We build floor-care appliances that a large appliance manufacturer sells under its own name, and it reopens our price every year. It wants a robot that vacuums and mops, with a tower that charges it and empties its dust.

1. 100,000 sets a year.
2. The robot passes through gaps of 380 mm and stands no more than 90 mm high. Soft parts may reach further.
3. It holds 350 ml of dust and 300 ml of water.
4. It runs 3 hours on a charge at its lowest setting and drives at 0.25 m/s or more.
5. It crosses 18 mm door sills, stops at stairs, and notices a touch on its front or front flanks.
6. The tower is at most 250 mm wide, 220 mm deep and 420 mm high, with nothing on the floor in front of it.
7. The tower runs on 230 V, class II, at up to 950 W, and pulls 27 kPa with its inlet blocked.
8. It takes our 4 litre dust bag. The bag's collar is 60.4 mm wide, 82 mm high and 6.7 mm thick, with a 26 mm inlet.
9. Charging works with the robot 8 mm to one side or turned by 3 degrees.
10. Robot and tower together weigh no more than 7 kg.
11. Users empty, fill and clear hair without tools. They cannot reach mains parts, and the fan stops when the bag is out or its lid is open. EN 60335 applies.
12. Works cost is 90 euro a set without packing, with room to come down each year.
13. We are plastics moulders with a hand assembly line. Our largest press closes with 450 t, and every press has a single barrel. We buy in motors, cells and populated boards.

**Design reasoning**

## What the brief comes down to

Height is the tightest limit, because a wheel that crosses an 18 mm sill has to be large. I take 68 mm tyres. The full robot weighs about 3.3 kg. If the caster carried nothing, each wheel would bear 16 N. An 18 mm edge stands √(34² − 16²) = 30 mm ahead of the axle, so climbing takes 16 × 0.030 = 0.48 N m per wheel.

The tower's worst case is a blocked inlet. Its bag chamber is about 178 × 169 mm, so 27 kPa loads the lid with 0.8 kN.

## Where the height and the floor space go

| Choice | Option | At the brief's limits | Result |
|---|---|---|---|
| Finding the way | Laser turret, about 20 mm high | Leaves 70 mm for the body. The tyres reach 68, and deck and cover need 8 more | Out; also dearer |
| | Gyroscope lanes, infrared and bumper | Body 78.5 mm high | Chosen |
| Emptying | Port under the robot, over a ramp | The mop fills the rear 100 mm, so the ramp adds 100 mm to a 191 mm tower | Out, over 220 mm |
| | Port in the robot's rear face | Nothing on the floor | Chosen |
| Dust and water | Two boxes side by side | Dust outlet off the axis; water over one half of the mop | Out |
| | Bin inside a crescent-shaped tank | Outlet on the axis, a water valve on each side | Chosen |
| Wheel drive | Brushless motors | A three-phase driver for each wheel | Out on cost |
| | Brushed motors and spur gears | One bridge each, gears shared with the brushes | Chosen |

The bin's spout runs through a tunnel in the tank to the rear face. Bin, tank and mop slide out together on one latch.

## Drives

| Axis | Reduction | Needed | Available |
|---|---|---|---|
| Wheel | 46/12 × 50/12 × 42/12 = 55.9 | 0.48 N m on the sill | 0.2 N m rated, 0.6 peak |
| Main roller | 46/12 × 26/12 = 8.3 | 0.05 N m at 1,300 rpm = 6.8 W | 9 W motor |
| Side brush | 46/12 × 50/12 × 36/12 = 47.9 | 0.03 N m at 160 rpm = 0.5 W | 1.5 W motor |
| Robot blower | none | 6 mN m at 18,000 rpm = 11 W | 15 W unit |
| Tower fan | none | 0.15 N m at 35,000 rpm = 550 W | 950 W input |

One first gear serves all four trains and one second gear serves three. Nylon and acetal alternate along each train, so every mesh pairs unlike plastics.

At peak, the last wheel mesh carries 0.6 / 0.0168 = 36 N. Weight and an 18 N pull load the tyre with √(16² + 18²) = 24 N. It overhangs the inner bearing by 7 mm on a 15 mm span, so that bearing sees 24 × 22/15 = 35 N, and up to 18 N more from the mesh. The static rating of a 5 × 11 mm ball bearing is about 280 N.

Each wheel hangs on a 54 mm arm that drops 25 mm. A spring presses it down with an estimated 5 N, and the robot's weight pushes it back onto a stop.

## Reaching the dirt and keeping the air

The roller's mouth is 160 mm wide in a 343 mm body, so a side brush sweeps the edge in. Its tufts reach about 53 mm past the body, on soft arms that fold back at walls.

The roller housing floats 6 degrees up and 2 down. A soft boot leads from it to the bin and stands 0.3 mm off a saddle that is round about the float's pivot, so nothing rubs. The gap leaks through about 45 mm², or 5% of the 60 × 16.5 mm inlet.

An air pump in the body pushes water out of the tank through two drip valves, so no water crosses the joint between body and tank. Cloth and pile are 4.5 mm thick in a 3.6 mm room, which presses them on the floor.

## Meeting the tower

Two sprung plungers carry 19 mm wide contact strips, and the tank has 8.6 mm studs. A turn of 3 degrees moves a stud by 168 × tan 3° = 8.8 mm, which leaves (19 + 8.6)/2 − 8.8 = 5 mm of overlap. A shift of 8 mm changes the distance by 8 × tan 18° = 2.6 mm; the plungers travel 3.5 mm out and 5 mm in.

The dust port is 58 × 23 mm. At 27 kPa, when blocked, it draws the robot onto its soft lip with 36 N. Free flow draws less; whether that holds the robot against the plungers' springs without a clamp isn't shown and has to be worked out. The vacuum shuts the bag lid in the same way. Ribs stiffen the chamber's walls and the lid's liner.

## Materials and processes

At 100,000 a year nearly every piece repays a mould. The widest pieces, the frame and the top cover, each need about 0.084 m² × 35 MPa = 2.9 MN, or 300 t, and fit the 450 t press.

| Pieces | Material | Process | What it asks of the shape |
|---|---|---|---|
| Chassis, frame, cover, bumper | ABS | Injection moulded | Draft; slides for bay windows, grilles and window seat |
| Tower housing, shell, chamber | ABS V0 | Injection moulded | Hollow posts in the housing |
| Tower front panel | PC V0, passes infrared | Injection moulded | Side pins for its screw holes |
| Bin; tank halves | Clear ABS; ABS | Injection moulded, tank welded | Tongue at the tank's seam |
| Fan capsule | Glass-filled PA6 V0 | Injection moulded | Two halves with screws |
| Gears | PA6 and acetal | Injection moulded | Cored webs on the wide gears |
| Tyres, brush arms | TPE | Moulded over an insert, as presses have one barrel | Parting that closes on the insert |
| Flaps, gaskets, mop cloth | Silicone, foam, felt | Die cut | Flat shapes |
| Charging plates, plunger contacts | Stainless steel | Stamped and bent | One strip, 0.46 mm |
| Wheel axles, caster stem; studs | Steel; brass | Cold headed | Knurls on axles and stem |

Motors, blower, pump, battery, sensors, filter, bearings and screws are bought.

## Leads

The main board lies over the battery with sockets along its edges. All leads of the top end in one plug, on a loop that lets the top stand 100 mm higher while it is plugged in. On the tower's board no two sockets are alike, so a lead fits only its own. The bag switch and the lid's reed switch lie in series, and either one stops the fan.

## Building and opening it

Wheel, roller and side-brush drives are built on the bench and dropped into the chassis, whose bearings are open above. The wheel housings close them. Battery, blower, sensors and board follow. The tank slides in from behind with bin and mop, and then come the top with six screws from below, the bumper and its strip. Side brush, roller and guard go in last from underneath.

The user pulls off the side brush and unclips guard, roller and mop by hand. For the battery, the top's six screws, the board's five and the strap's two come out. The tower is built upward from its floor. Its front panel is screwed from inside, so the mains wiring stays covered.

## Check against the brief

| Target | Verdict |
|---|---|
| 100,000 a year | The processes suit it: moulded, stamped, headed and die-cut pieces. Press hours and hand assembly time are still to be worked out |
| 380 mm gap, 90 mm high | Met: 343 mm over the rubbing rib, 78.5 mm |
| 350 ml dust | About 354 ml by estimate; to be measured |
| 300 ml water | About 300 ml by estimate; to be measured |
| 3 hours | To be tested: 14.4 V × 2.6 Ah = 37 Wh allows 12.5 W on average. With all drives at 2.4 A it lasts 1.1 hours. Roller and side brush alone take 0.8 A, or 11.5 W, so the lowest setting must slow roller and blower; I have to work out its draw before release |
| 0.25 m/s | Met: 34 mm × 8.7 rad/s = 0.30 m/s |
| 18 mm sill | To be tested: the bumper clears 20.5 mm and the torque suffices, but grip depends on the tread hooking the edge, since friction alone would have to reach 30/16 = 1.9. If it slips, the tyres need deeper blocks |
| Stairs | To be tested: the front sensor looks 40 mm ahead of the caster roller, 0.13 s at full speed, but only 24 mm or 0.08 s while the caster still points forward after reversing |
| Touch | To be tested: 4 mm of travel breaks a light beam on either side |
| Tower size | Met: 227 × 191 × 381 mm, 198 mm deep over the cord's grommet |
| 230 V, 950 W, class II | To be tested: the fan alone may take 950 W, so the tower's board switches charging off while it runs |
| 27 kPa | To be tested: chamber walls reach an estimated 25 MPa, and ABS yields at about 40 |
| Bag | Its collar fits the rails and stops; whether it opens to its full 4 litres in the chamber is to be tested |
| Docking error | Met: 5 mm of contact left |
| 7 kg | About 6.2 kg by estimate; to be weighed |
| Tool-free care | Met for bin, tank, mop, main roller and side brush; missed for the caster and the tail roller, whose axles in the model are still pressed in, so hair has to be picked out in place. I hold back release until both rollers come out by hand. For that, seats that open downward have to be worked out, with catches that give way to a hand but not to the drive's pull of up to 2 × 18 = 36 N at a sill; whether the rollers then stay in over sills has to be tested |
| Fan stops without bag or with lid open | Met: two switches in series |
| Mains parts out of reach, EN 60335 | To be tested |
| 90 euro | Not costed: a priced parts list, with room for the yearly cuts, has to be drawn up before release. Served by gyroscope lanes, brushed motors, shared gears and plain ABS |
| Press and barrel | Met |

Of four weak spots the first two stay open, and I accept the others:
- Above (9.6 − 5) N × 54 mm = 0.25 N m of drive, on an estimated wheel load, the arm leaves its stop. The body therefore rises while the robot climbs. If the mop's 7 N still comes off both wheels' load, (9.6 − 3.5 − 5) N × 54 mm = 0.06 N m is enough, and it may rise on the flat too. The wheel loads have to be settled, and the spring weakened to suit.
- The mop may take up to 7 N off the wheels, which costs grip. If they slip, its pile must become thinner.
- Gyroscope lanes drift, so some floor is cleaned twice.
- The boot's gap leaks a little suction.

design.py (build123d, millimetres) builds the pieces and their assembly, and ends with product, the parts list, where each made piece names the folder of its shop programs. Its other words: bodies: what moves as one, the first standing still; joins: how the copies of a body hold; joints: a tree, each at 0 in the pose drawn; stops: copies that meet at the end of a range; couples: gears, screws, belts and cables; rolls: how it runs on the floor; springs: their two ends; cables: drawn only; order: each copy with the way it comes from, and how far; show: about six seconds of the product at work; along: threaded on before the wire is fixed; bends: pressed aside as the other moves; limbs: a latch, tab or flap that bends as part of its piece; yearly: how many are made in a year; spec: the ratings, loads, sizes and flows of such a product; drives: what moves each axis; tools: tool points with their payload. Part 1 of 5:

FILE: design.py
"""Robot vacuum and mop with its emptying tower. The robot heads toward -x, its left side is -y, the tower stands at +x."""
import math
from functools import cache

from build123d import *


# Mouldings
DRAFT, FINE, WALL, THIN = 1, 0.6, 2, 1.6
SCREW, SMALL = 2.6, 2.2  # thread-forming screws
BOSS = {SCREW: 5.2, SMALL: 4.5}
PILOT = {SCREW: 2.05, SMALL: 1.75}
CLEAR = {SCREW: 2.9, SMALL: 2.5}
PIN, SNUG, TIGHT, PLAY = 2, 0.02, 0.06, 0.25  # steel pins and their grip in plastic; the grip of knurls and bearings; the play of hinges

# Body
BODY_R, BROW_R, SKIRT_Z, BODY_DRAFT, FRAME_WALL = 170.8, 159.6, 15, 2, 2.2
SHOULDER = ((7, 159.4), (19, 169.7))
DECK_Z, SEAM_Z, COVER_Z, TOP_Z = 70.5, 74, 76.3, 78.5
FLOOR_Z, DISH_X, DISH_FLAT, DISH_BEND, DISH_TOP = 10, 35, 130, 160, 20.5
NOSE_R, FLANGE_R, FLANGE_X, FLANGE_END, FLANGE_Z = 147, 158.5, 3, 1.5, 23
RIM_Z, LOW_RIM_Z = FLANGE_Z + WALL, 22
FRAME_POSTS, POST_Z = [(-47, 61.5), (-34.5, -61.5), (16, 151), (16, -151), (-139, 51), (-139, -51)], 58
COVER_SCREWS = [(-80, 13), (-80, -13), (-112, 84), (-112, -84), (-16, 147), (-16, -147), (62, 140), (62, -140), (128, 76), (128, -76)]
BUTTONS, BUTTON_D = [(-110, 0), (-101, 16), (-101, -16)], 14
RINGS, RING_RADII = ((-95, 0), (-26, 0)), (30.5, 32.5, 34.5, 36.5, 38.5)
GRILLE_FROM, GRILLE_LONG, GRILLE_Z, GRILLE_PITCH, GRILLE_SLOT = 79.3, 67, (22, 68.6), 4.7, 1.3
SWITCH_ANGLE, SWITCH_Z, SWITCH_SIZE = -59.4, 28, (22, 12.4)
CLIFF_R, CLIFF_ANGLES, CLIFF_SIZE, CLIFF_Z = 151.5, (180, 104, 256), (21, 6.4), 26.5
PAD_X, PAD_Y, PAD_SIZE, PAD_Z, PAD_TAB_Z, STRIP = -111, 45.5, 20, 9.8, 19, 0.46
PAD_SCREW_X = PAD_X + 15.5
RECEIVER_X, RECEIVER_Y = 157, 22  # set back behind slots in the rim, each sees 40 degrees to either side

# Bumper
BUMPER_R, BUMPER_Z, BUMPER_TAIL, BUMPER_TRAVEL, BUMPER_SWAY = 170.1, (20.5, 77), 6, 4, 1.6  # its lower edge passes over a 20 mm sill
WINDOW_Z, WINDOW_END, RIB_Z, RIB_R, RIB_END = (37.5, 61.5), -4.4, (22.5, 28), 171.8, 94.5
BUMPER_BOSSES = [(x, s * y) for x, y in ((-158, 40), (-125, 105), (-62, 151.5), (-15, 163)) for s in (1, -1)]
BUMPER_SEAT_Z, STRIP_R, FLAG_X, FLAG_Y = 23.5, 152, -18, 153.6
LUG_SLOPE = ((0, 13.2), (175, 31.6))  # tops of the bumper's bosses and lugs, in r and z
EYE_ANGLES, EYE_R, WALL_EYE_R, EYE_Z = (180, 152, 208, 123, 237, 99), 134, 146, 42  # obstacle sensors, the last for walls on the right
LEAF_X, LEAF_Z, LEAF_SCREWS = -152, 38, [(-141, 7), (-141, -7)]
BEAM_POST, BEAM_Z, NOSE_PINS = (-2, FLAG_Y), 32.5, [(-151.8, 24), (-151.8, -24)]
NOSE_STOP, PIN_SPARE = (8, 17), 0.8  # degrees from the nose between which the strip meets the chassis' rim, and the travel that the pins then have left

# Gears as (module, teeth, profile shift)
PINION = (0.5, 12, 0.3)
FIRST, FIRST_PINION = (0.5, 46, -0.3), (0.6, 12, 0.3)
SECOND, SECOND_PINION = (0.6, 50, -0.3), (0.8, 12, 0.3)
AXLE_GEAR, BRUSH_GEAR, IDLER, ROLLER_GEAR = (0.8, 42, -0.3), (0.8, 36, -0.3), (0.6, 36, -0.3), (0.6, 26, 0.3)
CASE_FLOOR, GEAR_Z, GEAR_TOP, CASE_TOP, LID_TOP, PIN_Z, GEAR_BORE = 1.8, 2.6, 13.2, 14, 16, (1, 15), 2.15
MOUNTS = {"wheel": (6.4, 17), "roller": (10, 16), "brush": (6.4, 17)}  # pilot and screw pitch of the 370, 385 and 500 motors

# Drive wheels
AXLE_X, AXLE_Z, TYRE_W, TREADS, HUB_R = 6, 34, 17, 20, 28
ARM, ARM_Y, DROP, ARM_END_R = 54, 118.3, 27.6, 13.2  # pivot to axle, motor face, degrees of drop, round end about the pivot
PIVOT_X = AXLE_X - ARM
WELL, WELL_WALL, WELL_ROOF = (-65.6, 51.6, 96.5, 139.1), 2.3, 57.9
WELL_SCREWS = [(-69.5, 103), (55.5, 131), (34, 143), (0, 143)]
ARM_SCREWS = [(36, -14), (50, 21), (-2, 15.5)]
SLEEVE_D, TRUNNION_D, HORN, SPRING_Y, SPRING_X = 27.6, 8, (-3, 30.5), 129, 44
PEG_END, PEG_FOOT, TOE, TOE_HALF = 8.5, 2, 1.5, 1  # the spring's peg on the horn, its foot and its toe
LIFT_SWITCH, HORN_STOP = (-19, 122), -33.3
LIFT_HEAD, LIFT_REACH = (10.2, 5.8, 7), 11  # the lift sensor's TCRT5000, and how far ahead of its screw it hangs

# Caster and side brush
CASTER_X, CASTER_D, CASTER_ROOF, CASTER_TOP, TRAIL, CASTER_ROLL = -119, 49, 28, 38, 8, (21, 20)
RAMP, SKID = ((-23.5, 18.5), (-3.6, 5.1)), 0.6  # the swivel's slope in x and z, and how far its skids stand out
BRUSH_AT, BRUSH_REACH, BRUSH_ANGLE, BRUSH_Z = (-96, 103), 84, 208, 6.5
BRUSH_CASE_Z, BRUSH_SCREWS = 38.5, [(-115.5, 80.5), (-70.5, 90), (-68, 53)]
BRUSH_NOTCH = (125, 142.5)  # degrees of the rim that the gear case overhangs

# Main roller
ROLLER_X, ROLLER_Z, ROLLER_Y, CORE_D, CORE_LONG = 24, 19.5, -70.5, 22, 150
CORE_BORE, GROOVE, CAP_SKIRT = 16.4, 1.5, 2.8
BRISTLE_BITE, BLADE_BITE = 1, 0.5  # how far the floor bends the rows back
MOUTH_Y, GUARD, GUARD_Z, BARS_Y = (-73, 87), (-1.5, 65.5, -82, 95), (4.5, 8), (44, -29)
LATCHES_Y, TOES_Y = (48.5, -31.5), (70, -56)
FLOAT_X, FLOAT, SINK, SADDLE_R, PEG_X = -12, 6, 2, 62, 24  # pivot of the floating housing, and its degrees up and down from a flat floor
PEG_LIFT = (PEG_X - FLOAT_X) * math.sin(math.radians(SINK))
ROLLER_CASE_Y, ROLLER_SCREWS = -75, [(14, -13.5), (43.5, -1.5), (-10, 6)]
INLET, OUTLET = (-24, 36, 27.5, 44), (-40, 40, 60, 66.4)  # air ways of the bin, y and z

# Inside the chassis
BATTERY, BATTERY_SCREWS = (-91, -54, -35, 35), [(-72.5, 42), (-72.5, -42)]
BOARD_Z, BOARD_SCREWS = 54.5, [(-127, 19), (-127, -19), (-62, 44), (-62, -68), (-103, -66)]
KEY_BOARD_Z, KEY_SCREWS = 66.9, [(-100, 28), (-100, -28)]
BLOWER_AT, BLOWER_Z, BLOWER_EARS = (-19, 12), (44, 56), (80, 135, 262)
DUCT_SCREWS = [(40, 47), (40, -47)]
SPEAKER_AT, PUMP_AT, BIN_SENSOR = (-92, -86), (-26, 72), (68, 98)

# Bin, tank and mop
BAY_X, BAY_Y, BAY_REAR, BAY_WALL = 56.2, 80, 75.1, 2.9
TANK_X, TANK_Y, TANK_Z, TANK_SEAM, TANK_TOP = 76, 132.6, 14, 50, 68.5
BIN, BIN_Z, BIN_SEAM, BIN_TOP, BIN_CORNER = (64, 135, -79, 79), 16.2, 53.5, 66.6, 34
HINGE_X, LID_HINGE_Z, FILTER, BIN_MAGNET = 61.3, 65.7, (74, 114, -54, 54), (71, 72)
SPOUT_Y, SPOUT_Z, DRY_X = 31, 42, 146
CATCH_X, CATCH_T, CATCH_HALF, CATCH_BITE, NICHE = 136.2, 1.3, 5, 0.6, (3.5, 11)
BIN_CATCH, LID_CATCH = (54, 45.2), (BIN_TOP, 57.8)  # heights of root and nub
BIN_DETENTS, MAGNET_D = [(100, 45), (100, -45)], 8
STUD_Y, STUD_Z, STUD_SEAT, TOP_STUD_X, STUD_HEAD = 52, 57, 168.4, 152.5, (8.6, 5.6, 2.2, 1.8)
STUD_SHANK, STUD_CUP, TOP_STUD_Z = 4.2, (1.6, 2), TANK_TOP + 0.3 - STUD_HEAD[3]
STUD_ANGLE = math.degrees(math.asin(STUD_Y / STUD_SEAT))
LATCH_X, LATCH_FRONT, LATCH_BITE, LATCH_TRAVEL, FILLER, AIR_PORT = 159, 152.1, 2.9, 5.2, (108, 100), (100, 60)
NOZZLES, TAIL = [(104, 96), (104, -96)], (161.5, 6)
MOP_Z, CLOTH_T, PILE_T, HEM_X, PILE_PITCH = 3.6, 3, 1.5, 87, 13
MOP_BAR, BEAD, BEAD_D = (70, 79, 131), (74.4, 6.5), 3.2
MOP_HOOKS, MOP_TAPES = [(88, 62), (115, 48)], [(132, -55), (132, 55)]

# Tower, about its own axis
TOWER_X, TOWER_HALF, TOWER_CORNER, TOWER_BULGE, TOWER_WALL = 248, (93, 110.8), 35, 1000, 3
FOOT_Z, PANEL_Z, BAND_Z, HOUSING_Z, SHELL_Z, SHELL_TOP, SHELL_TILT = 2, 118, 129, 173, 175.5, 365.2, 0.9
RIM_TOP, LID_Z, TOWER_H, LID_HINGE, LID_SWING, LID_LUGS = 368, 376.5, 381.3, (91.5, 373), 95, (6, 13, 35.6, 42.6)
DOCK_R, PANEL_X, PORT, PLATE_X, PLUNGER, CONTACT = 187, -35, (-29, 29, 17.5, 40.5), -51, (27, 14), (19, 7)
PLUNGER_OUT, PLUNGER_IN, PLUNGER_SEAT = 3.5, 5, 4.6  # travel from where the robot holds it, and the spring's seat
DOCK_BOARD_X, HOOD_X, BEACON_Y, BEACON_Z, BEACON_LAP, HOOD_PEGS = -44, -56.9, 2.4, 80, 2, [(17, 80), (-17, 80)]
FAN_AT, FAN_POSTS, CUP_Z, CAPSULE_SEAM, CAPSULE_EARS = (16, -30), (40, 210, 305), 54, 124, (30, 150, 270)
TOWER_POSTS = [(68, 86), (68, -86), (-45, 90), (-45, -90)]
CHAMBER_Z, CHAMBER_SCREWS, BAG_Z = 190, [(62, 38), (-62, 38), (-62, -80), (66, -82)], 322
RISER_Y, RISER_HALF, RISER_SCREWS = (66, 102), 18, [(25, 44), (25, -10)]
PANEL_SCREWS, PLATE_SCREWS = [(-58, 74), (-58, -74)], [(68, 40), (-68, 40), (0, 60)]
PANEL_POSTS, PANEL_POST_Z, FIN = [(-56.5, 91), (-56.5, -91)], 100, (70, 72.4, 12)
RIB, RIB_HEAD, WALL_RIBS, FLOOR_RIBS, LID_RIBS = 1.8, RIM_TOP - 10, (-57, -33, 33, 57), ((-54, -30, -4, 30, 56), (-74, -46, -14, 16, 44)), (range(-66, 67, 22), range(-88, 45, 22))
DOCK_BOARD_SCREWS, LINER_SCREWS = [(44, 92), (-44, 92)], [(55, 33), (-55, 33), (55, -77), (-55, -77)]
SUPPLY_AT, RELAY_AT, CORD, LID_SENSOR, CHAMBER_Y = (56, 48), (10, -90), (48, 26), (-72, 84), 58
LID_MAGNET = (LID_SENSOR[0] + 18.5, LID_SENSOR[1])  # 7.5 off the reed's middle, where 3.6 mT run along it
FUSE_AT, CLAMP_X, BAG_SWITCH, COLLAR = (66, -34), 77, (-24.5, 292), (48.8, 55.5, BAG_Z - 42)
FEET = [(66, 62), (66, -62), (-66, 86), (-66, -86)]

X_WAY, Y_WAY = Plane.YZ, Plane.XZ  # sketch planes of features along +x (y, z) and along -y (x, z)


# ---------------------------------------------------------------- outlines and drafted features

def polar(r, angle, about=(0, 0)):
    return about[0] + r * math.cos(math.radians(angle)), about[1] + r * math.sin(math.radians(angle))


def bearing(a, b):
    return math.degrees(math.atan2(b[1] - a[1], b[0] - a[0]))


def lean(height, draft):
    return height * math.tan(math.radians(draft))


def meet(a, ra, b, rb):
    """The point ra from a and rb from b, left of the line from a to b."""
    far = math.dist(a, b)
    return polar(ra, bearing(a, b) + math.degrees(math.acos((ra ** 2 + far ** 2 - rb ** 2) / (2 * ra * far))), a)


def flipped(points):
    return [(x, -y) for x, y in points]


def closed(edges):
    face = Face(Wire(edges))
    return face if face.normal_at().Z > 0 else -face


def disc(d, at=(0, 0)):
    return closed([Edge.make_circle(d / 2, Plane((*at, 0)))])


def polygon(*corners):
    """Corners (x, y) or (x, y, radius)."""
    runs = []
    for k, corner in enumerate(corners):
        at, r = Vector(corner[:2]), sum(corner[2:])
        back, on = ((Vector(corners[j % len(corners)][:2]) - at).normalized() for j in (k - 1, k + 1))
        half = math.radians(back.get_angle(on)) / 2
        runs.append([at + back * r / math.tan(half), at + (back + on).normalized() * (r / math.sin(half) - r), at + on * r / math.tan(half)] if r else [at])
    arcs = [Edge.make_three_point_arc(*run) for run in runs if len(run) > 1]
    return closed(arcs + [Edge.make_line(a[-1], b[0]) for a, b in zip(runs, runs[1:] + runs[:1]) if (a[-1] - b[0]).length > 1e-6])


def rect(x0, x1, y0, y1, r=0):
    return polygon((x0, y0, r), (x1, y0, r), (x1, y1, r), (x0, y1, r))


def square(wide, high, r=0, at=(0, 0)):
    return rect(at[0] - wide / 2, at[0] + wide / 2, at[1] - high / 2, at[1] + high / 2, r)


def wrap(*circles):
    """A band drawn anticlockwise round circles (x, y, r); it passes a negative radius on the other side."""
    pairs = list(zip(circles, circles[1:] + circles[:1]))
    ways = [bearing(a, b) - math.degrees(math.acos((a[2] - b[2]) / math.dist(a[:2], b[:2]))) for a, b in pairs]
    edges = []
    for k, (a, b) in enumerate(pairs):
        turn = (ways[k] - ways[k - 1]) % 360 - 360 * (a[2] < 0)
        if a[2]:
            edges.append(Edge.make_three_point_arc(*(polar(a[2], ways[k - 1] + turn * t, a) for t in (0, 0.5, 1))))
        edges.append(Edge.make_line(polar(a[2], ways[k], a), polar(b[2], ways[k], b)))
    return closed(edges)


def slot(a, b, wide):
    return wrap((*a, wide / 2), (*b, wide / 2))


def oval(long, wide, at=(0, 0), angle=0):
    return slot(polar((wide - long) / 2, angle, at), polar((long - wide) / 2, angle, at), wide)


def sector(r0, r1, a0, a1, at=(0, 0)):
    arcs = [Edge.make_three_point_arc(*(polar(r, a, at) for a in (a0, (a0 + a1) / 2, a1))) for r in (r0, r1)]
    return closed(arcs + [Edge.make_line(polar(r0, a, at), polar(r1, a, at)) for a in (a0, a1)])


def inset(outline, by):
    return closed(outline.face().outer_wire().offset_2d(-by, kind=Kind.INTERSECTION).edges())


def band(outline, outer, inner):
    return (inset(outline, outer) if outer else outline) - inset(outline, inner)


def rounded(outline, r, where):
    face = outline.face()
    return face.fillet_2d(r, [v for v in face.vertices() if where(v)])


def block(outline, z0, z1, draft=DRAFT, plane=Plane.XY):
    """The outline at z0, extruded to z1 and narrowing by the draft (widening, if that is negative)."""
    solid = Solid.extrude(Pos(Z=z0) * outline.face(), (0, 0, z1 - z0))
    if draft:
        sides = [face for face in solid.faces() if abs(face.normal_at().Z) < 0.5]
        solid = solid.draft(sides, Plane((0, 0, z0), z_dir=(0, 0, z1 - z0)), draft)
    return plane.location * solid


def blocks(outlines, *sizes):
    return [block(face, *sizes) for outline in (outlines if isinstance(outlines, list) else [outlines]) for face in outline.faces()]


def pad(outlines, z0, z1, draft=DRAFT, plane=Plane.XY):
    add(blocks(outlines, z0, z1, draft, plane))


def pocket(outlines, z0, z1, draft=DRAFT, plane=Plane.XY):
    cut(blocks(outlines, z0, z1, draft, plane))


def cut(solids):
    add(solids, mode=Mode.SUBTRACT)


def keep(solid):
    add(solid, mode=Mode.INTERSECT)


def grid(xs, ys, outline):
    """Crossing ribs inside an outline."""
    bars = [square(RIB, 400, 0, (x, 0)) for x in xs] + [square(400, RIB, 0, (0, y)) for y in ys]
    return (bars[0] + bars[1:]) & outline


def discs(d, points):
    return [disc(d, at) for at in points]


def posts(points, d, root, tip, plane=Plane.XY):
    """Drafted posts, d across at the tip."""
    return blocks(discs(d, points), tip, root, -FINE, plane)


def pilots(points, screw, mouth, floor, plane=Plane.XY):
    return blocks(discs(PILOT[screw], points), mouth, floor, FINE, plane)


def turned(*profile, at=(0, 0), start=0, angle=360):
    """The section through corners (r, z) or (r, z, radius), revolved about an upright axis."""
    return Pos(*at) * Rot(Z=start) * Solid.revolve(Plane.XZ * polygon(*profile), angle, Axis.Z)


def box(x0, x1, y0, y1, z0, z1):
    return Solid.make_box(x1 - x0, y1 - y0, z1 - z0, Plane((x0, y0, z0)))


def rod(d, a, b):
    way = Vector(b) - Vector(a)
    return Solid.make_cylinder(d / 2, way.length, Plane(a, z_dir=way))


def across(outline, y0, y1, draft=0):
    """An outline in x and z, extruded from y0 to y1."""
    return block(outline, -y0, -y1, draft, Y_WAY)


def facing(angle, at=(0, 0)):
    """The upright plane that looks out along an angle: x runs anticlockwise, y is the height."""
    return Plane((*at, 0), x_dir=polar(1, angle + 90), z_dir=polar(1, angle))


def bent(t, r, *path):
    """The edge of a strip, t thick, along a centre line whose corners are bent to the inner radius r."""
    ways = [bearing(a, b) for a, b in zip(path, path[1:])]
    sides = []
    for side in (1, -1):
        row = [polar(side * t / 2, ways[0] + 90, path[0])]
        for at, before, after in zip(path[1:], ways, ways[1:]):
            turn = (after - before + 180) % 360 - 180
            row.append((*polar(side * t / 2 / math.cos(math.radians(turn / 2)), before + turn / 2 + 90, at), r + t * (turn * side < 0)))
        sides.append([*row, polar(side * t / 2, ways[-1] + 90, path[-1])])
    return polygon(*sides[0], *sides[1][::-1])


def body_r(z, foot=BODY_R):
    return foot - lean(z - SKIRT_Z, BODY_DRAFT)


def bumper_r(z):
    return BUMPER_R - lean(z - BUMPER_Z[0], BODY_DRAFT)


def centres(a, b):
    return a[0] * (a[1] + b[1]) / 2


@cache
def teeth(module, count, shift):
    """An involute spur gear of 20 degrees with a tooth on +x, 0.08 module thin for backlash."""
    pitch, press = module * count / 2, math.radians(20)
    base, root, tip = pitch * math.cos(press), pitch + module * (shift - 1.25), pitch + module * (shift + 0.9)
    involute = lambda r: math.tan(a := math.acos(base / r)) - a
    half = lambda r: math.degrees((math.pi / 2 + 2 * shift * math.tan(press) - 0.08) / count + involute(pitch) - involute(max(r, base)))
    radii, edges, step = (root, pitch, tip), [], 360 / count
    for k in range(count):
        for side in (-1, 1):
            edges.append(Edge.make_three_point_arc(*(polar(r, k * step + side * half(r)) for r in radii)))
        edges.append(Edge.make_line(polar(tip, k * step - half(tip)), polar(tip, k * step + half(tip))))
        edges.append(Edge.make_line(polar(root, k * step + half(root)), polar(root, (k + 1) * step - half(root))))
    return closed(edges)


# Gear centres from the motor on: in the wheel arm and the roller's case about the motor, over the side brush in plan
ARM_FIRST = polar(centres(PINION, FIRST), 12)
ARM_GEARS = [(0, 0), ARM_FIRST, meet(ARM_FIRST, centres(FIRST_PINION, SECOND), (ARM, 0), centres(SECOND_PINION, AXLE_GEAR)), (ARM, 0)]
ROLLER_FIRST, ROLLER_AT = polar(centres(PINION, FIRST), 10), (ROLLER_X - FLOAT_X, ROLLER_Z - AXLE_Z)
ROLLER_GEARS = [(0, 0), ROLLER_FIRST, meet(ROLLER_FIRST, centres(FIRST_PINION, IDLER), ROLLER_AT, centres(IDLER, ROLLER_GEAR)), ROLLER_AT]
BRUSH_SECOND = polar(centres(SECOND_PINION, BRUSH_GEAR), 285, BRUSH_AT)
BRUSH_FIRST = polar(centres(FIRST_PINION, SECOND), 250, BRUSH_SECOND)
BRUSH_GEARS = [polar(centres(PINION, FIRST), 0, BRUSH_FIRST), BRUSH_FIRST, BRUSH_SECOND, BRUSH_AT]
BLOWER_POSTS = [polar(38, a, BLOWER_AT) for a in BLOWER_EARS]
EYE_POSTS = [*(polar(EYE_R, a) for a in EYE_ANGLES[:-1]), polar(WALL_EYE_R, EYE_ANGLES[-1])]
SPEAKER_POSTS = [polar(20, a, SPEAKER_AT) for a in (160, 340)]
PUMP_POSTS = [(PUMP_AT[0] + side * 11, PUMP_AT[1] + 2) for side in (1, -1)]


# ---------------------------------------------------------------- robot body

@cache
def body_plan():
    """The body's outline at its lower edge: round behind, set back under the bumper."""
    (x0, y0), (x1, y1) = SHOULDER
    tip = x0 - y0 * (x1 - x0) / (y1 - y0)
    behind = polygon((tip, 0), (2 * x1 - tip, -2 * y1), (400, -2 * y1), (400, 2 * y1), (2 * x1 - tip, 2 * y1))
    whole = Rot(Z=180) * disc(2 * BROW_R) + (disc(2 * BODY_R) & behind & rect(0, 200, -200, 200))
    return rounded(whole, 8, lambda v: 0 < v.X < 30)


@cache
def chassis_plan():
    rear = inset(body_plan(), FRAME_WALL + 0.5) & rect(2, 200, -200, 200)
    pods = [square(12, 31, 3, (CLIFF_R - 0.5, 0)).rotate(Axis.Z, a) for a in CLIFF_ANGLES]
    return (disc(2 * NOSE_R) + rear + pods + disc(33, BRUSH_AT)).face()


def chassis_room():
    """The inside of the chassis' rim."""
    return block(disc(2 * (NOSE_R - WALL)) + (inset(body_plan(), FRAME_WALL + 0.5 + WALL) & rect(2 + WALL, 200, -200, 200)), RIM_Z, 4)


def dish(lift):
    """All that lies above the underside, raised by lift: flat in the middle, rising to the front, hollowed round the side brush."""
    sweep = math.degrees(math.acos(1 - (DISH_TOP - FLOOR_Z) / DISH_BEND))
    arc = [polar(DISH_BEND - lift, a - 90, (DISH_FLAT, FLOOR_Z + DISH_BEND)) for a in (0, sweep / 2, sweep)]
    corners = [arc[2], (240, arc[2][1]), (240, 90), (0, 90), (0, arc[0][1]), arc[0]]
    section = closed([Edge.make_three_point_arc(*arc), *(Edge.make_line(a, b) for a, b in zip(corners, corners[1:]))])
    hollow = turned((0, 0), (52, 0), (52, 7 + lift), (14, 17 + lift), (0, 17 + lift), at=BRUSH_AT, start=142)
    return Pos(DISH_X) * Solid.revolve(Plane.XZ * section, 360, Axis.Z) - hollow


def well_plan(side):
    x0, x1, y0, y1 = WELL
    return rect(x0, x1, *sorted((side * y0, side * y1)), 4)


def well_point(at):
    """Where a rib from a screw's post meets the well's wall."""
    return min(max(at[0], WELL[0] - 0.5), WELL[1] + 0.5), min(at[1], WELL[3] + 0.5)


def well_notches(side):
    """Bearings of the wheel arm and of the roller housing, half in the chassis and half in the wheel housing."""
    inner, outer = WELL[2:]
    return [rod(d + 0.3, (x, side * y0, AXLE_Z), (x, side * y1, AXLE_Z)) for d, x, y0, y1 in
            ((SLEEVE_D, PIVOT_X, inner - 1, inner + 3.2), (TRUNNION_D, PIVOT_X, outer - 3.2, outer + 1), (6, FLOAT_X, inner - 1, inner + 3.2))]


def roller_opening():
    return block(rect(GUARD[0] - 1.6, GUARD[1] + 4, GUARD[2] - 1.4, GUARD[3] + 0.9, 4), 4, 22.5)


def gear_trough(r, y0, y1):
    """The swelling of the floor under the roller's gear."""
    return across(disc(2 * r, (21, 45)) & rect(0, 45, 0, 13), y0, y1)


def bay_windows():
    """The bin's inlet and the air line's hole, drawn toward the rear."""
    y0, y1, z0, z1 = INLET
    return [block(rect(y0 - 1.7, y1 + 1.7, z0 - 1.7, z1 + 1.7, 3.5), 200, BAY_X - 0.5, 0, X_WAY), rod(6, (BAY_REAR - BAY_WALL - 0.5, *AIR_PORT), (200, *AIR_PORT))]


def plate_windows(z):
    """The charging plates' openings, from their ledges to a height."""
    return blocks([square(PAD_SIZE + 0.4, PAD_SIZE + 0.4, 0, (PAD_X, s * PAD_Y)) for s in (1, -1)], PAD_Z + 4, z, -FINE)


def flag_slot(side):
    """Stops a flag of the bumper both ways, and lets it swing: a push on a flank turns the bumper about its nose pins, and sends that flag back into its sensor."""
    inner, end = FLAG_Y - 1.3, FLAG_X + 5 + BUMPER_TRAVEL
    corners = [(FLAG_X, inner), (FLAG_X + BUMPER_SWAY / math.tan(math.radians(30)), inner - BUMPER_SWAY), (end, inner - BUMPER_SWAY), (end, 162), (FLAG_X, 162)]
    return polygon(*((x, side * y) for x, y in corners))


def make_chassis():
    sides, top = (1, -1), DECK_Z - 0.2
    x0, x1, y0, y1 = BATTERY
    half = [(BAY_X, 0), (BAY_X, BAY_Y + BAY_WALL), (BAY_REAR - BAY_WALL, BAY_Y + BAY_WALL), (BAY_REAR - BAY_WALL, TANK_Y + 3.5), (81, TANK_Y + 3.5), (81, TANK_Y + 0.6), (BAY_REAR, TANK_Y + 0.6), (BAY_REAR, BAY_Y), (BAY_X + BAY_WALL, BAY_Y)]
    pads = [(PAD_X, s * PAD_Y) for s in sides]
    with BuildPart() as part:
        # Floor, rim and the flange that the bumper slides on
        with BuildSketch(Plane.XY.offset(5)):
            Circle(180)
        extrude(amount=RIM_Z - 5)
        cut(chassis_room() & dish(WALL))
        # The rim is lower behind the bumper and under the side brush's gear case, and makes room for the wheel arms
        pocket([rect(FLANGE_END, 200, -200, 200), sector(NOSE_R - 2 * WALL, BODY_R, *BRUSH_NOTCH)], RIM_Z, LOW_RIM_Z)
        cut([rod(2 * ARM_END_R + 0.8, (PIVOT_X, s * ARM_Y, AXLE_Z), (PIVOT_X, s * (ARM_Y + LID_TOP + 0.6), AXLE_Z)) for s in sides])
        # Walls of the wheel wells, the bin's bay, the battery's cradle and the front
        pad([band(well_plan(s), 0, WELL_WALL) for s in sides], AXLE_Z, 5, -FINE)
        pad(polygon(*half[1:], *flipped(half[:0:-1])), 5, top, FINE)
        pad([band(rect(x0 - 2.4, x1 + 2.4, y0 - 2.4, y1 + 2.4, 4), 0.4, 1.8)], 28, 5, -FINE)
        pad([sector(NOSE_R - WALL, NOSE_R, a, b) for a, b in ((146, 170), (190, 240))], RIM_Z, 34)
        # Rails under the tank, and stops at its foot, which take its tipping moment together with the latch
        pad([rect(BAY_REAR - 1, 96, *sorted((s * 122, s * 124))) for s in sides], TANK_Z - 0.1, 5, -DRAFT)
        pad([rect(BAY_REAR - 1, TANK_X - 0.1, *sorted((s * 126.5, s * 129))) for s in sides], TANK_Z + 3, 5, -FINE)
        # Caster housing, sensor seats and posts
        add([block(disc(CASTER_D + 2 * WALL, (CASTER_X, 0)), 9, CASTER_ROOF + WALL), *posts([(CASTER_X, 0)], 8, CASTER_ROOF, CASTER_TOP), *posts(FRAME_POSTS, 10.4, 5, POST_Z)])
        pad([oval(CLIFF_SIZE[0] + 4, CLIFF_SIZE[1] + 3.6, polar(CLIFF_R, a), a + 90) for a in CLIFF_ANGLES], RIM_Z - 1, CLIFF_Z)
        over_caster = [p for p in BOARD_SCREWS if p[0] < CASTER_X]
        seats = [(WELL_SCREWS + flipped(WELL_SCREWS), SCREW, 5, AXLE_Z), (BRUSH_SCREWS, SCREW, 5, BRUSH_CASE_Z - LID_TOP), (BATTERY_SCREWS, SCREW, 5, 42), (BLOWER_POSTS, SCREW, 5, BLOWER_Z[0]),
                 (over_caster, SCREW, CASTER_ROOF, BOARD_Z), ([p for p in BOARD_SCREWS if p not in over_caster], SCREW, 5, BOARD_Z), (EYE_POSTS[:1], SMALL, CASTER_ROOF, EYE_Z), (EYE_POSTS[1:], SMALL, 5, EYE_Z),
                 (LEAF_SCREWS, SMALL, CASTER_ROOF, LEAF_Z), ([(PAD_SCREW_X, s * PAD_Y) for s in sides], SMALL, 5, PAD_TAB_Z), ([BEAM_POST, *flipped([BEAM_POST])], SMALL, FLANGE_Z + 1, BEAM_Z),
                 (SPEAKER_POSTS, SMALL, 5, 26), (PUMP_POSTS, SMALL, 5, 22)]
        add([post for points, screw, root, tip in seats for post in posts(points, BOSS[screw], root, tip)])
        pad([slot(at, well_point(at), 4.6) for at in WELL_SCREWS] + [slot(*flipped([at, well_point(at)]), 4.6) for at in WELL_SCREWS], AXLE_Z, 5, -FINE)
        pad(rect(CASTER_X + 23.5, x0 - 1, -13, 13), 28, 5, -FINE)
        # The underside, and the outline behind
        flange = Pos(FLANGE_X) * disc(2 * FLANGE_R) & rect(-200, FLANGE_END, -200, 200)
        keep((block(chassis_plan(), RIM_Z, 4) & dish(0)) + block(flange, FLANGE_Z, RIM_Z, 0) + box(-200, 200, -200, 200, RIM_Z, 90))
        pocket([rect(BAY_REAR + 0.2, 200, -118, 118) + rect(98, 200, -200, 200)], 30, 0)
        add([swelling - dish(WALL / 2) for swelling in (gear_trough(40, -WELL[2] - 2.2, GUARD[2]), *blocks([square(32.8, 32.8, 4.4, at) for at in pads], FLOOR_Z + 6.4, PAD_Z, 25))])
        # Openings in the floor
        wells = [polygon((-35.5, 99.2, 3), (49, 99.2, 3), (49, 122.5, 3), (28, 122.5, 3), (28, 136.4, 3), (-35.5, 136.4, 3))]
        pocket(wells + [wells[0].mirror(Plane.XZ)], 19, 4, FINE)
        cut([roller_opening(), gear_trough(38, -WELL[2] + 0.4, GUARD[2] + 2), block(disc(CASTER_D, (CASTER_X, 0)), 9, CASTER_ROOF), *blocks(discs(8.4, FRAME_POSTS), 9, POST_Z - WALL)])
        cut([*plate_windows(9), *plate_windows(20), block(rect(-87, -40, -50, 50, 2), 9, FLOOR_Z + 0.3, 0), block(disc(13, BRUSH_AT), 16, 23),
             *blocks([oval(*CLIFF_SIZE, polar(CLIFF_R, a), a + 90) for a in CLIFF_ANGLES], CLIFF_Z, 10, FINE),
             *blocks([*map(flag_slot, sides), *(slot((x - 5, y), (x + BUMPER_TRAVEL + PIN_SPARE - 0.2, y), 3.4) for x, y in NOSE_PINS)], FLANGE_Z - 0.2, RIM_Z + 1, 0)])
        # Ledges that back the charging plates' free legs
        pad([rect(x - 12.5, x - 9.2, y - 8, y + 8) for x, y in pads], PAD_Z + 4, PAD_Z + 7.2)
        # Bearings, windows and screw holes
        cut([*well_notches(1), *well_notches(-1), *bay_windows(), block(rect(BAY_X - 2, BAY_X + 5, OUTLET[0] - 2.2, OUTLET[1] + 2.2), top, OUTLET[2] - 2)])
        cut([block(disc(4.2, (CASTER_X, 0)), CASTER_ROOF, CASTER_TOP, -FINE), *blocks(discs(CLEAR[SCREW], FRAME_POSTS), POST_Z - WALL, POST_Z, 0),
             *(hole for points, screw, root, tip in seats for hole in pilots(points, screw, tip, tip - (8 if screw == SCREW and tip > 30 else 6.6)))])
    return part.part


def frame_blank():
    return block(body_plan(), SKIRT_Z, SEAM_Z, BODY_DRAFT)


def frame_room():
    return block(inset(body_plan(), FRAME_WALL - lean(5, BODY_DRAFT)), SKIRT_Z - 5, DECK_Z, BODY_DRAFT)


def grille_slots():
    """Slanted slots of the left grille, seen from the side: whole low in front, and breaking into ever shorter dashes toward the upper rear."""
    high, step = GRILLE_Z[1] - GRILLE_Z[0], GRILLE_SLOT + 1.1
    seen = lambda s, z: (BODY_R * math.cos(math.radians(GRILLE_FROM) - s / BODY_R), GRILLE_Z[0] + z)
    switch_s = math.radians(GRILLE_FROM + SWITCH_ANGLE) * BODY_R - SWITCH_SIZE[0] / 2 - 2.5
    slots = []
    for k in range(-9, 14):
        s0 = k * GRILLE_PITCH
        z, end = max(-s0, 0), min(high, GRILLE_LONG - s0)
        while end - z > 0.8:
            if s0 + max(z, 14.5) > switch_s and z < 14.5:
                if s0 + z < switch_s - 1.5:
                    slots.append(slot(seen(s0 + z, z), seen(switch_s, switch_s - s0), GRILLE_SLOT))
                z = 14.5
                continue
            reach = s0 + 2 * z
            run = min((52 + k % 3 * 5 - reach) / 2 if reach < 40 else max(9 - (reach - 40) / 7.5, 1.3), end - z)
            slots.append(slot(seen(s0 + z, z), seen(s0 + z + run, z + run), GRILLE_SLOT))
            z += run + step
    return slots


def make_frame():
    sides, top = (1, -1), DECK_Z + WALL
    with BuildPart() as part:
        add(frame_blank())
        cut([frame_room(), block(inset(body_plan(), FRAME_WALL + lean(SEAM_Z - SKIRT_Z, BODY_DRAFT)), SEAM_Z, top)])
        # Open behind the bumper, and for the tank
        cut([across(polygon((-200, 0), (2.5, 0), (1, 62), (-200, 62)), -200, 200), block(rect(80, 200, -TANK_Y - 0.5, TANK_Y + 0.5), TANK_Z, TANK_TOP + 0.5, BODY_DRAFT)])
        # Bosses and rails under the deck
        add([*posts(FRAME_POSTS, 5.6, DECK_Z, POST_Z), *posts(KEY_SCREWS, BOSS[SMALL], DECK_Z, KEY_BOARD_Z + THIN), *posts([*DUCT_SCREWS, BIN_SENSOR], BOSS[SMALL], DECK_Z, 66.5),
             *posts(KEY_SCREWS, BOSS[SMALL], top, top + 1.5), *posts([(TOP_STUD_X, s * STUD_Y) for s in sides], 8, top, top + 1.5),
             *blocks([rect(BAY_REAR + 2, 104, s * 116 - 0.8, s * 116 + 0.8) for s in sides], DECK_Z, TANK_TOP + 0.3)])
        cut([*pilots(FRAME_POSTS, SCREW, POST_Z, POST_Z + 11), *pilots(KEY_SCREWS, SMALL, KEY_BOARD_Z + THIN, top + 1.5), *pilots([*DUCT_SCREWS, BIN_SENSOR], SMALL, 66.5, top),
             *blocks(discs(CLEAR[SMALL], COVER_SCREWS), DECK_Z, top, 0), *blocks(discs(4.8, COVER_SCREWS), DECK_Z, top - THIN, 0),
             *blocks(discs(5, [(TOP_STUD_X, s * STUD_Y) for s in sides]), DECK_Z, top + 1.5, 0)])
        # Windows for the keys, the latch and the leads, and seats of the rear docking receivers
        pocket([polygon((-130, 31, 3), (-130, 10, 3), (-121, 10), (-121, -23, 4), (-86, -23, 4), (-86, 23, 4), (-106, 23), (-106, 31, 3)), rect(LATCH_FRONT - 0.6, LATCH_X - 1.4, -13, 13), rect(-72, -58, 18, 34, 3)], DECK_Z, top, 0)
        pocket([rect(RECEIVER_X, 172, s * RECEIVER_Y - 5, s * RECEIVER_Y + 5) for s in sides], SEAM_Z, top - 0.8, 0)
        # Grilles, and the window of the power switch
        window = square(18.2, SWITCH_SIZE[1] - 2, 1.5, (polar(BODY_R - THIN, SWITCH_ANGLE)[0], SWITCH_Z))
        cut([across(window, -175, -135), *(across(outline, s * 175, s * 135) for outline in grille_slots() for s in sides)])
    return part.part


def make_top_cover():
    plan = inset(body_plan(), lean(SEAM_Z - SKIRT_Z, BODY_DRAFT))
    with BuildPart() as part:
        pad(plan, SEAM_Z, TOP_Z - 2, BODY_DRAFT)
        pad(inset(plan, lean(TOP_Z - 2 - SEAM_Z, BODY_DRAFT)), TOP_Z - 2, TOP_Z, 45)
        pocket(inset(plan, FRAME_WALL), SEAM_Z, COVER_Z, 5)
        # Screw bosses, and ribs that bear on the deck
        add([*posts(COVER_SCREWS, BOSS[SMALL], COVER_Z, DECK_Z + WALL), *blocks([rect(x - 0.5, x + 0.5, *sorted((s * 8, s * 100))) for x in (-30, 20, 90) for s in (1, -1)], DECK_Z + WALL, COVER_Z, -DRAFT)])
        cut(pilots(COVER_SCREWS, SMALL, DECK_Z + WALL, TOP_Z - 1))
        # Pips that hold the deck contacts down against their springs
        add(posts([(TOP_STUD_X, s * STUD_Y) for s in (1, -1)], 1.6, COVER_Z, SEAM_Z + 0.6))
        # Keys, and five fine grooves that run in an S round two rings
        pocket(discs(BUTTON_D, BUTTONS), COVER_Z, TOP_Z, 0)
        span = math.dist(*RINGS)
        pocket([sector(r - 0.5, r + 0.5, 43, 360, RINGS[0]) + sector(span - r - 0.5, span - r + 0.5, -136, 180, RINGS[1]) for r in RING_RADII], TOP_Z, TOP_Z - 0.3, 0)
    return part.part


def make_keypad():
    """Three keys on springy arms from one bar, which the cover's bosses locate."""
    bar, low = COVER_SCREWS[:2], SEAM_Z + 0.4
    with BuildPart() as part:
        pad([slot(*bar, 7.6), *(slot((bar[0][0], y * 0.8), (x, y), 2.6) for x, y in BUTTONS)], low, low + 1.1, 0)
        add([*blocks(discs(BUTTON_D - 0.5, BUTTONS), low, TOP_Z - 0.1), *blocks(discs(7.6, bar), low + 1.1, COVER_Z, 0), *blocks(discs(7.6, bar), low, DECK_Z + WALL, 0)])
        pocket([disc(BUTTON_D - 3.2, at) - disc(2.4, at) for at in BUTTONS], low, TOP_Z - 1.5)
        pad(discs(2.4, BUTTONS), low, KEY_BOARD_Z + THIN + 5.3, 0)
        pocket(discs(BOSS[SMALL] + 0.3, bar), DECK_Z, TOP_Z, 0)
    return part.part


def window_pane(play):
    """The bumper's window, larger by play; its edges are bevelled to leave the mould."""
    (z0, z1), deep = WINDOW_Z, THIN
    z0, z1 = z0 - play, z1 + play
    ring = turned((bumper_r(z0) - deep, z0 + 0.25), (bumper_r(z0) + play * 4, z0 - play), (bumper_r(z1) + play * 4, z1 + play), (bumper_r(z1) - deep, z1 - 0.25), start=80, angle=200)
    return ring & across(rect(-200, WINDOW_END + play, z0 - 0.3, z1 + 0.3, 12), -200, 200)


def lug_tops():
    """All that lies inside the bumper above its lugs, whose tops slope to free the inner slides."""
    return turned(*LUG_SLOPE, (175, 90), (0, 90))


def half_ring(*profile, tail=BUMPER_TAIL):
    """A section swept round the front, and on along two straight tails that flare a little."""
    end = Solid.extrude(X_WAY * polygon(*profile), (tail, lean(tail, DRAFT), 0))
    return [turned(*profile, start=90, angle=180), end, end.mirror(Plane.XZ)]


def eye_openings():
    return [block(square(22, 15, 3, (0, EYE_Z + 7)), 14, -14, DRAFT, facing(90 * round(a / 90), polar(167.5, a))) for a in EYE_ANGLES]


def make_bumper():
    (z0, z1), (w0, w1) = BUMPER_Z, WINDOW_Z
    inner = lambda z: bumper_r(z) - FRAME_WALL
    with BuildPart() as part:
        add(half_ring((inner(z0), z0), (BUMPER_R, z0), (bumper_r(z1 - 2.4), z1 - 2.4), (166, z1), (163, z1), (163, z1 - 1.6), (inner(z1 - 3), z1 - 3), (inner(w1 + 4), w1 + 4), (inner(w1) - 1.2, w1 + 2),
                      (inner(w0) - 1.2, w0 - 0.8), (inner(w0 - 2), w0 - 2)))
        # Rubbing rib
        add(turned((169, RIB_Z[0] - 0.6), (RIB_R, RIB_Z[0] + 0.3), (RIB_R, RIB_Z[1] - 0.4), (169, RIB_Z[1] + 0.6), start=RIB_END, angle=360 - 2 * RIB_END))
        # Bosses for the strip, and lugs that ride on the chassis' flange
        ways = [bearing((0, 0), at) for at in BUMPER_BOSSES]
        ties = [disc(BOSS[SMALL], at) + slot(at, polar(168.2, a), 1.6) for at, a in zip(BUMPER_BOSSES, ways)]
        lugs = [slot(at, polar(FLANGE_R - 2.2, bearing((FLANGE_X, 0), at), (FLANGE_X, 0)), 2.4) for at in BUMPER_BOSSES[0:2] + BUMPER_BOSSES[4:6]]
        add([s - lug_tops() for s in blocks(ties, BUMPER_SEAT_Z, 33, -FINE) + blocks(lugs, RIM_Z + 0.1, 33, -FINE)])
        cut(pilots(BUMPER_BOSSES, SMALL, BUMPER_SEAT_Z, BUMPER_SEAT_Z + 5.6))
        # Seat of the window, and openings before the obstacle sensors
        cut(window_pane(0.1))
        cut(eye_openings())
    return part.part


def make_bumper_window():
    with BuildPart() as part:
        add(window_pane(0))
    return part.part

def make_bumper_strip():
    z0, z1 = BUMPER_Z[0], FLANGE_Z - 0.3
    ends = polygon((-200, -200), (17, -190), (-12, -146), (-12, 146), (17, 190), (-200, 200))
    pods = [square(12 + (2 * BUMPER_TRAVEL if a == 180 else 4.5), 36 + 5 * (a != 180), 3, (CLIFF_R - 0.5, 0)).rotate(Axis.Z, a).moved(Pos(-2 * (a != 180))) for a in CLIFF_ANGLES]
    with BuildPart() as part:
        with BuildSketch(Plane.XY.offset(z0)):
            Circle(BUMPER_R - FRAME_WALL - 0.25)
            Circle(STRIP_R, mode=Mode.SUBTRACT)
            add(ends, mode=Mode.INTERSECT)
            add([*pods, slot(BRUSH_AT, (BRUSH_AT[0] - BUMPER_TRAVEL, BRUSH_AT[1]), 36.8)], mode=Mode.SUBTRACT)
            # Two pads on the chassis' rim and the notch on the front sensor's pod stop the nose together
            add([sector(NOSE_R, STRIP_R + 1, *sorted(180 + s * a for a in NOSE_STOP)) - disc(2 * NOSE_R, (-BUMPER_TRAVEL, 0)) for s in (1, -1)])
        extrude(amount=z1 - z0)
        pad(discs(6.4, BUMPER_BOSSES), z1, BUMPER_SEAT_Z, 0)
        # Pins that guide the bumper's nose, and flags that stop its ends and break the beams of its sensors
        pad(discs(3, NOSE_PINS), z1, RIM_Z + 0.5, FINE)
        pad([rect(FLAG_X, FLAG_X + 5, s * FLAG_Y - 1.1, s * FLAG_Y + 1.1) for s in (1, -1)], z1, BEAM_Z - 0.7, FINE)
        with Locations(Plane.XY.offset(z0).rotated((180, 0, 0))), Locations(*flipped(BUMPER_BOSSES)):
            CounterBoreHole(CLEAR[SMALL] / 2, 2.3, 1.9, 5)
    return part.part


LEAF_T, LEAF_HIGH, LEAF_FLAT, LEAF_WING, LEAF_BEND = 0.46, 5, 16, 42.3, 5


def make_bumper_spring():
    """A flat leaf with two wings, hung from a tab."""
    top, r = LEAF_Z + LEAF_T / 2, 2
    tip = polar(LEAF_WING, 90 + LEAF_BEND, (LEAF_X, LEAF_FLAT))
    with BuildPart() as part:
        pad(bent(LEAF_T, 4, (tip[0], -tip[1]), (LEAF_X, -LEAF_FLAT), (LEAF_X, LEAF_FLAT), tip), LEAF_Z - r - 0.5 - LEAF_HIGH, LEAF_Z - r - 0.5, 0)
        add(across(bent(LEAF_T, r, (LEAF_X, LEAF_Z - r - 1), (LEAF_X, top), (LEAF_SCREWS[0][0] + 3.4, top)), -11, 11))
        pocket(discs(CLEAR[SMALL], LEAF_SCREWS), LEAF_Z, LEAF_Z + 1, 0)
    return part.part


def make_charging_plate():
    """Lies flush in the floor: one leg stands under a ledge, the other ends in a tab that one screw holds together with its lead."""
    x, low, high = PAD_SIZE / 2 - STRIP / 2, PAD_Z + STRIP / 2, PAD_TAB_Z + STRIP / 2
    with BuildPart() as part:
        add(across(bent(STRIP, 0.6, (-x, PAD_Z + 4), (-x, low), (x, low), (x, high), (PAD_SCREW_X - PAD_X + 2.9, high)), -PAD_SIZE / 2, PAD_SIZE / 2))
        with Locations((PAD_SCREW_X - PAD_X, 0, PAD_TAB_Z + 1)):
            Hole(CLEAR[SMALL] / 2, 2)
    return part.part


def make_battery_cover():
    x, top = BATTERY_SCREWS[0][0], FLOOR_Z + WALL + 37
    with BuildPart() as part:
        pad(square(28, 75.4, 0, (x, 0)), 42, top + THIN)
        pad([slot((x, s * 37), (x, s * BATTERY_SCREWS[0][1]), 8) & rect(-200, 0, *sorted((s * 36, s * 60))) for s in (1, -1)], 42, 44, 0)
        pocket(square(40, 71.6, 0, (x, 0)), 42, top)
        pocket([oval(18, 4, (x, y)) for y in range(-24, 25, 12)] + discs(CLEAR[SCREW], BATTERY_SCREWS), 41, 60, 0)
    return part.part


# ---------------------------------------------------------------- gears; z runs from the motor's face

def web(spec, hub, face, floor):
    """Cores a gear out between its hub and its rim."""
    pocket(disc(spec[0] * (spec[1] - 3.1) - 3.2) - disc(hub), face, floor, 3)


def pinion(shaft):
    with BuildPart() as part:
        pad(teeth(*PINION), GEAR_Z - 0.3, GEAR_Z + 3.7, 0)
        pocket(disc(shaft - TIGHT), 0, CASE_TOP, 0)
    return part.part


def make_pinion():
    return pinion(2)


def make_roller_pinion():
    return pinion(2.3)


def make_first_gear():
    with BuildPart() as part:
        pad(teeth(*FIRST), GEAR_Z, GEAR_Z + 3, 0)
        pad(disc(8.8), GEAR_Z + 3, GEAR_Z + 5.6, 0)
        pad(teeth(*FIRST_PINION), GEAR_Z + 5.6, GEAR_TOP, 0)
        web(FIRST, 8.8, GEAR_Z + 3, GEAR_Z + 1.8)
        pocket([disc(7) - disc(4.4)], GEAR_Z, GEAR_Z + 3.4, 3)
        pocket(disc(GEAR_BORE), 0, CASE_TOP, 0)
    return part.part


def make_second_gear():
    with BuildPart() as part:
        pad(teeth(*SECOND), GEAR_TOP - 4, GEAR_TOP, 0)
        pad(teeth(*SECOND_PINION), GEAR_Z, GEAR_TOP - 4, 0)
        web(SECOND, 5, GEAR_TOP, GEAR_TOP - 2)
        pocket(disc(GEAR_BORE), 0, CASE_TOP, 0)
    return part.part


AXLE_KNURL = 4.1


def make_axle_gear():
    """On the axle's knurl; its hub lies between the inner rings of the two bearings."""
    with BuildPart() as part:
        pad(teeth(*AXLE_GEAR), GEAR_Z, GEAR_Z + 5.8, 0)
        web(AXLE_GEAR, 9, GEAR_Z + 5.8, GEAR_Z + 2.4)
        add([block(disc(6.8), 0, GEAR_Z, 0), block(disc(9), GEAR_Z + 5.8, 10, 0), block(disc(6), 10, 10.25, 0)])
        pocket(disc(AXLE_KNURL - TIGHT), 0, CASE_TOP, 0)
    return part.part


def make_idler_gear():
    with BuildPart() as part:
        pad(teeth(*IDLER), GEAR_TOP - 4.6, GEAR_TOP, 0)
        web(IDLER, 5, GEAR_TOP, GEAR_TOP - 2.4)
        pocket(disc(GEAR_BORE), 0, CASE_TOP, 0)
    return part.part


def make_roller_gear():
    """Its hub runs in the case and ends in a socket for the roller's square; a stub runs in the lid."""
    with BuildPart() as part:
        pad(teeth(*ROLLER_GEAR), GEAR_TOP - 4.6, GEAR_TOP, 0)
        add([block(disc(9.8), GEAR_TOP - 4.6, -WALL, FINE), block(disc(3.9), GEAR_TOP, LID_TOP, 0)])
        pocket(square(5.2, 5.2), -WALL, GEAR_TOP - 2, FINE)
        pocket(disc(12) - disc(7.6), GEAR_TOP, GEAR_TOP - 2.4, 3)
    return part.part


BRUSH_NECK = (BRUSH_CASE_Z - 16, BRUSH_CASE_Z - 13.15)


def make_brush_gear():
    """With its shaft, which ends in a square; the side brush clicks into the neck above it."""
    (shoulder, head), end = BRUSH_NECK, BRUSH_CASE_Z - 9
    with BuildPart() as part:
        pad(teeth(*BRUSH_GEAR), GEAR_Z, GEAR_Z + 5.8, 0)
        web(BRUSH_GEAR, 7.2, GEAR_Z + 5.8, GEAR_Z + 2.4)
        add([block(disc(7.2), GEAR_Z + 5.8, CASE_TOP - 0.2, FINE), block(disc(5.85), CASE_TOP - 0.2, shoulder, FINE), block(disc(5.9), GEAR_Z, 0.2, 0)])
        add([block(square(3.1, 3.1), shoulder, head - 0.45, 0), block(square(4, 4), head, head - 0.45, 45), block(square(4, 4), head, end - 0.6, FINE), block(square(3.9, 3.9), end - 0.6, end, 35)])
        pocket(disc(2.8), 0.2, end - 9, FINE)
    return part.part


def motor_screws(kind, angle=0, at=(0, 0)):
    return [polar(MOUNTS[kind][1] / 2, angle + a, at) for a in (90, 270)]


def bore(d, at, mouth, floor):
    """A press seat: straight for 2.2 at its floor, then with the least draft up to a chamfer."""
    out = math.copysign(1, mouth - floor)
    knee = floor + 2.2 * out
    return [block(disc(d - TIGHT, at), floor, knee, 0), block(disc(d - TIGHT, at), knee, mouth, -FINE), block(disc(d + 0.5, at), mouth, mouth - 0.4 * out, 45)]


def case_holes(kind, gears, pins):
    """The motor's pilot and screws, and the seats of the gear pins, which lie between a shoulder here and one in the lid."""
    add(blocks(discs(4.4, pins), CASE_FLOOR, GEAR_Z - 0.2, 0))
    pocket([disc(MOUNTS[kind][0] + 0.2, gears[0]), *discs(2.7, motor_screws(kind, bearing(*gears[:2]), gears[0])), *discs(1.2, gears[1:3])], 0, CASE_FLOOR, 0)
    pocket(discs(PIN - SNUG, pins), PIN_Z[0], GEAR_Z, 0)


def lid_holes(pins, screws, screw):
    add(blocks(discs(4.4, pins), CASE_TOP, GEAR_TOP + 0.2, 0))
    pocket(discs(1.2, pins) + discs(CLEAR[screw], screws), GEAR_TOP, LID_TOP, 0)
    pocket(discs(PIN + 0.05, pins), GEAR_TOP, PIN_Z[1] + 0.1, 0)


# ---------------------------------------------------------------- wheel modules; the left arm is drawn, x from the pivot to the axle, and the right housing

def arm_plan():
    low, high, front = ((*at, 2.9) for at in ARM_SCREWS)
    return wrap((0, 0, ARM_END_R), (21, -17.8, -6), low, (ARM, 0, 19.8), high, front)


def make_left_arm():
    wall = ARM_Y - WELL[2] - WELL_WALL - 0.5
    with BuildPart() as part:
        pad(arm_plan(), 0, CASE_TOP, FINE)
        pocket(inset(arm_plan(), 1.7), CASE_TOP, CASE_FLOOR, FINE)
        add(posts(ARM_SCREWS, BOSS[SMALL], CASE_FLOOR, CASE_TOP))
        # The motor's sleeve is the inner pivot
        add([block(disc(SLEEVE_D + 2), 0, -wall), block(disc(SLEEVE_D), -wall, -wall - 3.4, FINE)])
        cut([block(disc(25.3), -wall - 3.4, 0)])
        case_holes("wheel", ARM_GEARS, ARM_GEARS[1:3])
        # Seat of the 685 bearing; its shoulder and the lid's hold the axle both ways
        add(block(disc(15, (ARM, 0)), 0, -6.3))
        cut([*bore(11, (ARM, 0), CASE_FLOOR, -5), block(disc(9.4, (ARM, 0)), -5, -6.3, 0), *pilots(ARM_SCREWS, SMALL, CASE_TOP, CASE_TOP - 6.5)])
    return part.part


def toe_window():
    """Through the horn, under the toe that keeps the spring's hook on its peg."""
    x, y = HORN
    return block(rect(x - 4, x - 1.5, y - TOE_HALF, y + TOE_HALF), PEG_END + TOE, LID_TOP, -FINE)


def make_left_arm_lid():
    collar = WELL[3] - WELL_WALL - 0.5 - ARM_Y
    with BuildPart() as part:
        pad(arm_plan() + wrap((0, 9, 8), (*HORN, 3.5)), LID_TOP, CASE_TOP)
        # Outer pivot, the spring's peg with its foot and toe, and the seat of the 684 bearing
        pad(disc(5.2, (HORN[0] - 0.8, HORN[1])), CASE_TOP, CASE_TOP - PEG_FOOT, FINE)
        pad(slot(HORN, (HORN[0] - 2, HORN[1]), 2 * TOE_HALF - 0.1), PEG_END + TOE, PEG_END, FINE)
        add([block(disc(11.5), LID_TOP, collar, 0), block(disc(TRUNNION_D), collar, collar + 3.6, FINE), block(disc(3.8, HORN), CASE_TOP, PEG_END, FINE), block(disc(11.8, (ARM, 0)), CASE_TOP, 10.4)])
        cut([block(disc(4.6), CASE_TOP, collar + 2), *bore(9, (ARM, 0), 10.4, 14.4), block(disc(7, (ARM, 0)), 14.4, 14.9, 10), toe_window()])
        lid_holes(ARM_GEARS[1:3], ARM_SCREWS, SMALL)
    return part.part


def other_hand(piece):
    with BuildPart() as part:
        add(piece)
        mirror(about=Plane.XZ, mode=Mode.REPLACE)
    return part.part


def make_right_arm():
    return other_hand(make_left_arm())


def make_right_arm_lid():
    return other_hand(make_left_arm_lid())


def float_window(side):
    """In the wheel housing: it stops the roller housing's peg at the top of its float."""
    rise = (PEG_X - FLOAT_X) * math.sin(math.radians(FLOAT)) + 4 + PEG_LIFT
    return across(polygon((PEG_X - 3.4, AXLE_Z), (PEG_X + 3.2, AXLE_Z), (PEG_X + 2.8, AXLE_Z + rise), (PEG_X - 3, AXLE_Z + rise)), *sorted((side * (WELL[2] - 1), side * (WELL[2] + 3.2))))


def well_lug(at, wide, inner, outer):
    """A strip that runs out from the well's wall past a screw, between two distances from that screw."""
    return Pos(*at) * Rot(Z=bearing(well_point(at), at)) * rect(inner, outer, -wide / 2, wide / 2)


def make_right_wheel_housing():
    """Closes both pivots, stops the arm at both ends of its swing and anchors the spring."""
    plan, roof = well_plan(1), WELL_ROOF + WALL
    lift_post = (LIFT_SWITCH[0] + LIFT_REACH, LIFT_SWITCH[1])
    # The lift sensor's window opens into the tyre's, and its front end keeps the sensor from turning on its screw
    front, long, wide = -21, LIFT_HEAD[0] + 0.6, LIFT_HEAD[1] + 0.6
    lift_window = square(long, wide, 0, LIFT_SWITCH) + rect(front, LIFT_SWITCH[0] + long / 2, ARM_Y - WALL, LIFT_SWITCH[1])
    with BuildPart() as part:
        pad(plan, AXLE_Z, roof)
        # Each lug stands between two cheeks; one lies beside the arm's stop, and bears a drop's 290 N with about 15 MPa
        pad([well_lug(at, 9.8, -5.5, 3.5) for at in WELL_SCREWS], AXLE_Z, AXLE_Z + 10)
        pocket([well_lug(at, 6.4, -3.6, 5) for at in WELL_SCREWS], AXLE_Z + WALL, AXLE_Z + 10, -DRAFT)
        pocket(inset(plan, WELL_WALL), AXLE_Z, WELL_ROOF)
        pocket([rect(front, 33, WELL[2] + 2.9, ARM_Y + 0.2, 2) + lift_window, rect(-57, HORN_STOP, 124.5, 135.6, 1)], WELL_ROOF, roof, 0)
        add([block(disc(4, (SPRING_X, SPRING_Y)), roof, DECK_Z - 0.4), *posts([lift_post], BOSS[SMALL], roof, roof + 5)])
        cut([*well_notches(1), float_window(1), *blocks(discs(CLEAR[SCREW], WELL_SCREWS), AXLE_Z, AXLE_Z + WALL, 0), *pilots([lift_post], SMALL, roof + 5, WELL_ROOF)])
    return part.part


def make_left_wheel_housing():
    return other_hand(make_right_wheel_housing())


WHEEL_Z = (-1 - TYRE_W, -1)
WHEEL_MID = sum(WHEEL_Z) / 2


def wheel_rim():
    """Crowned, so that the tyre can't walk off."""
    return turned((0, WHEEL_Z[0]), (HUB_R, WHEEL_Z[0]), (HUB_R + 0.8, WHEEL_MID), (HUB_R, WHEEL_Z[1]), (0, WHEEL_Z[1]))
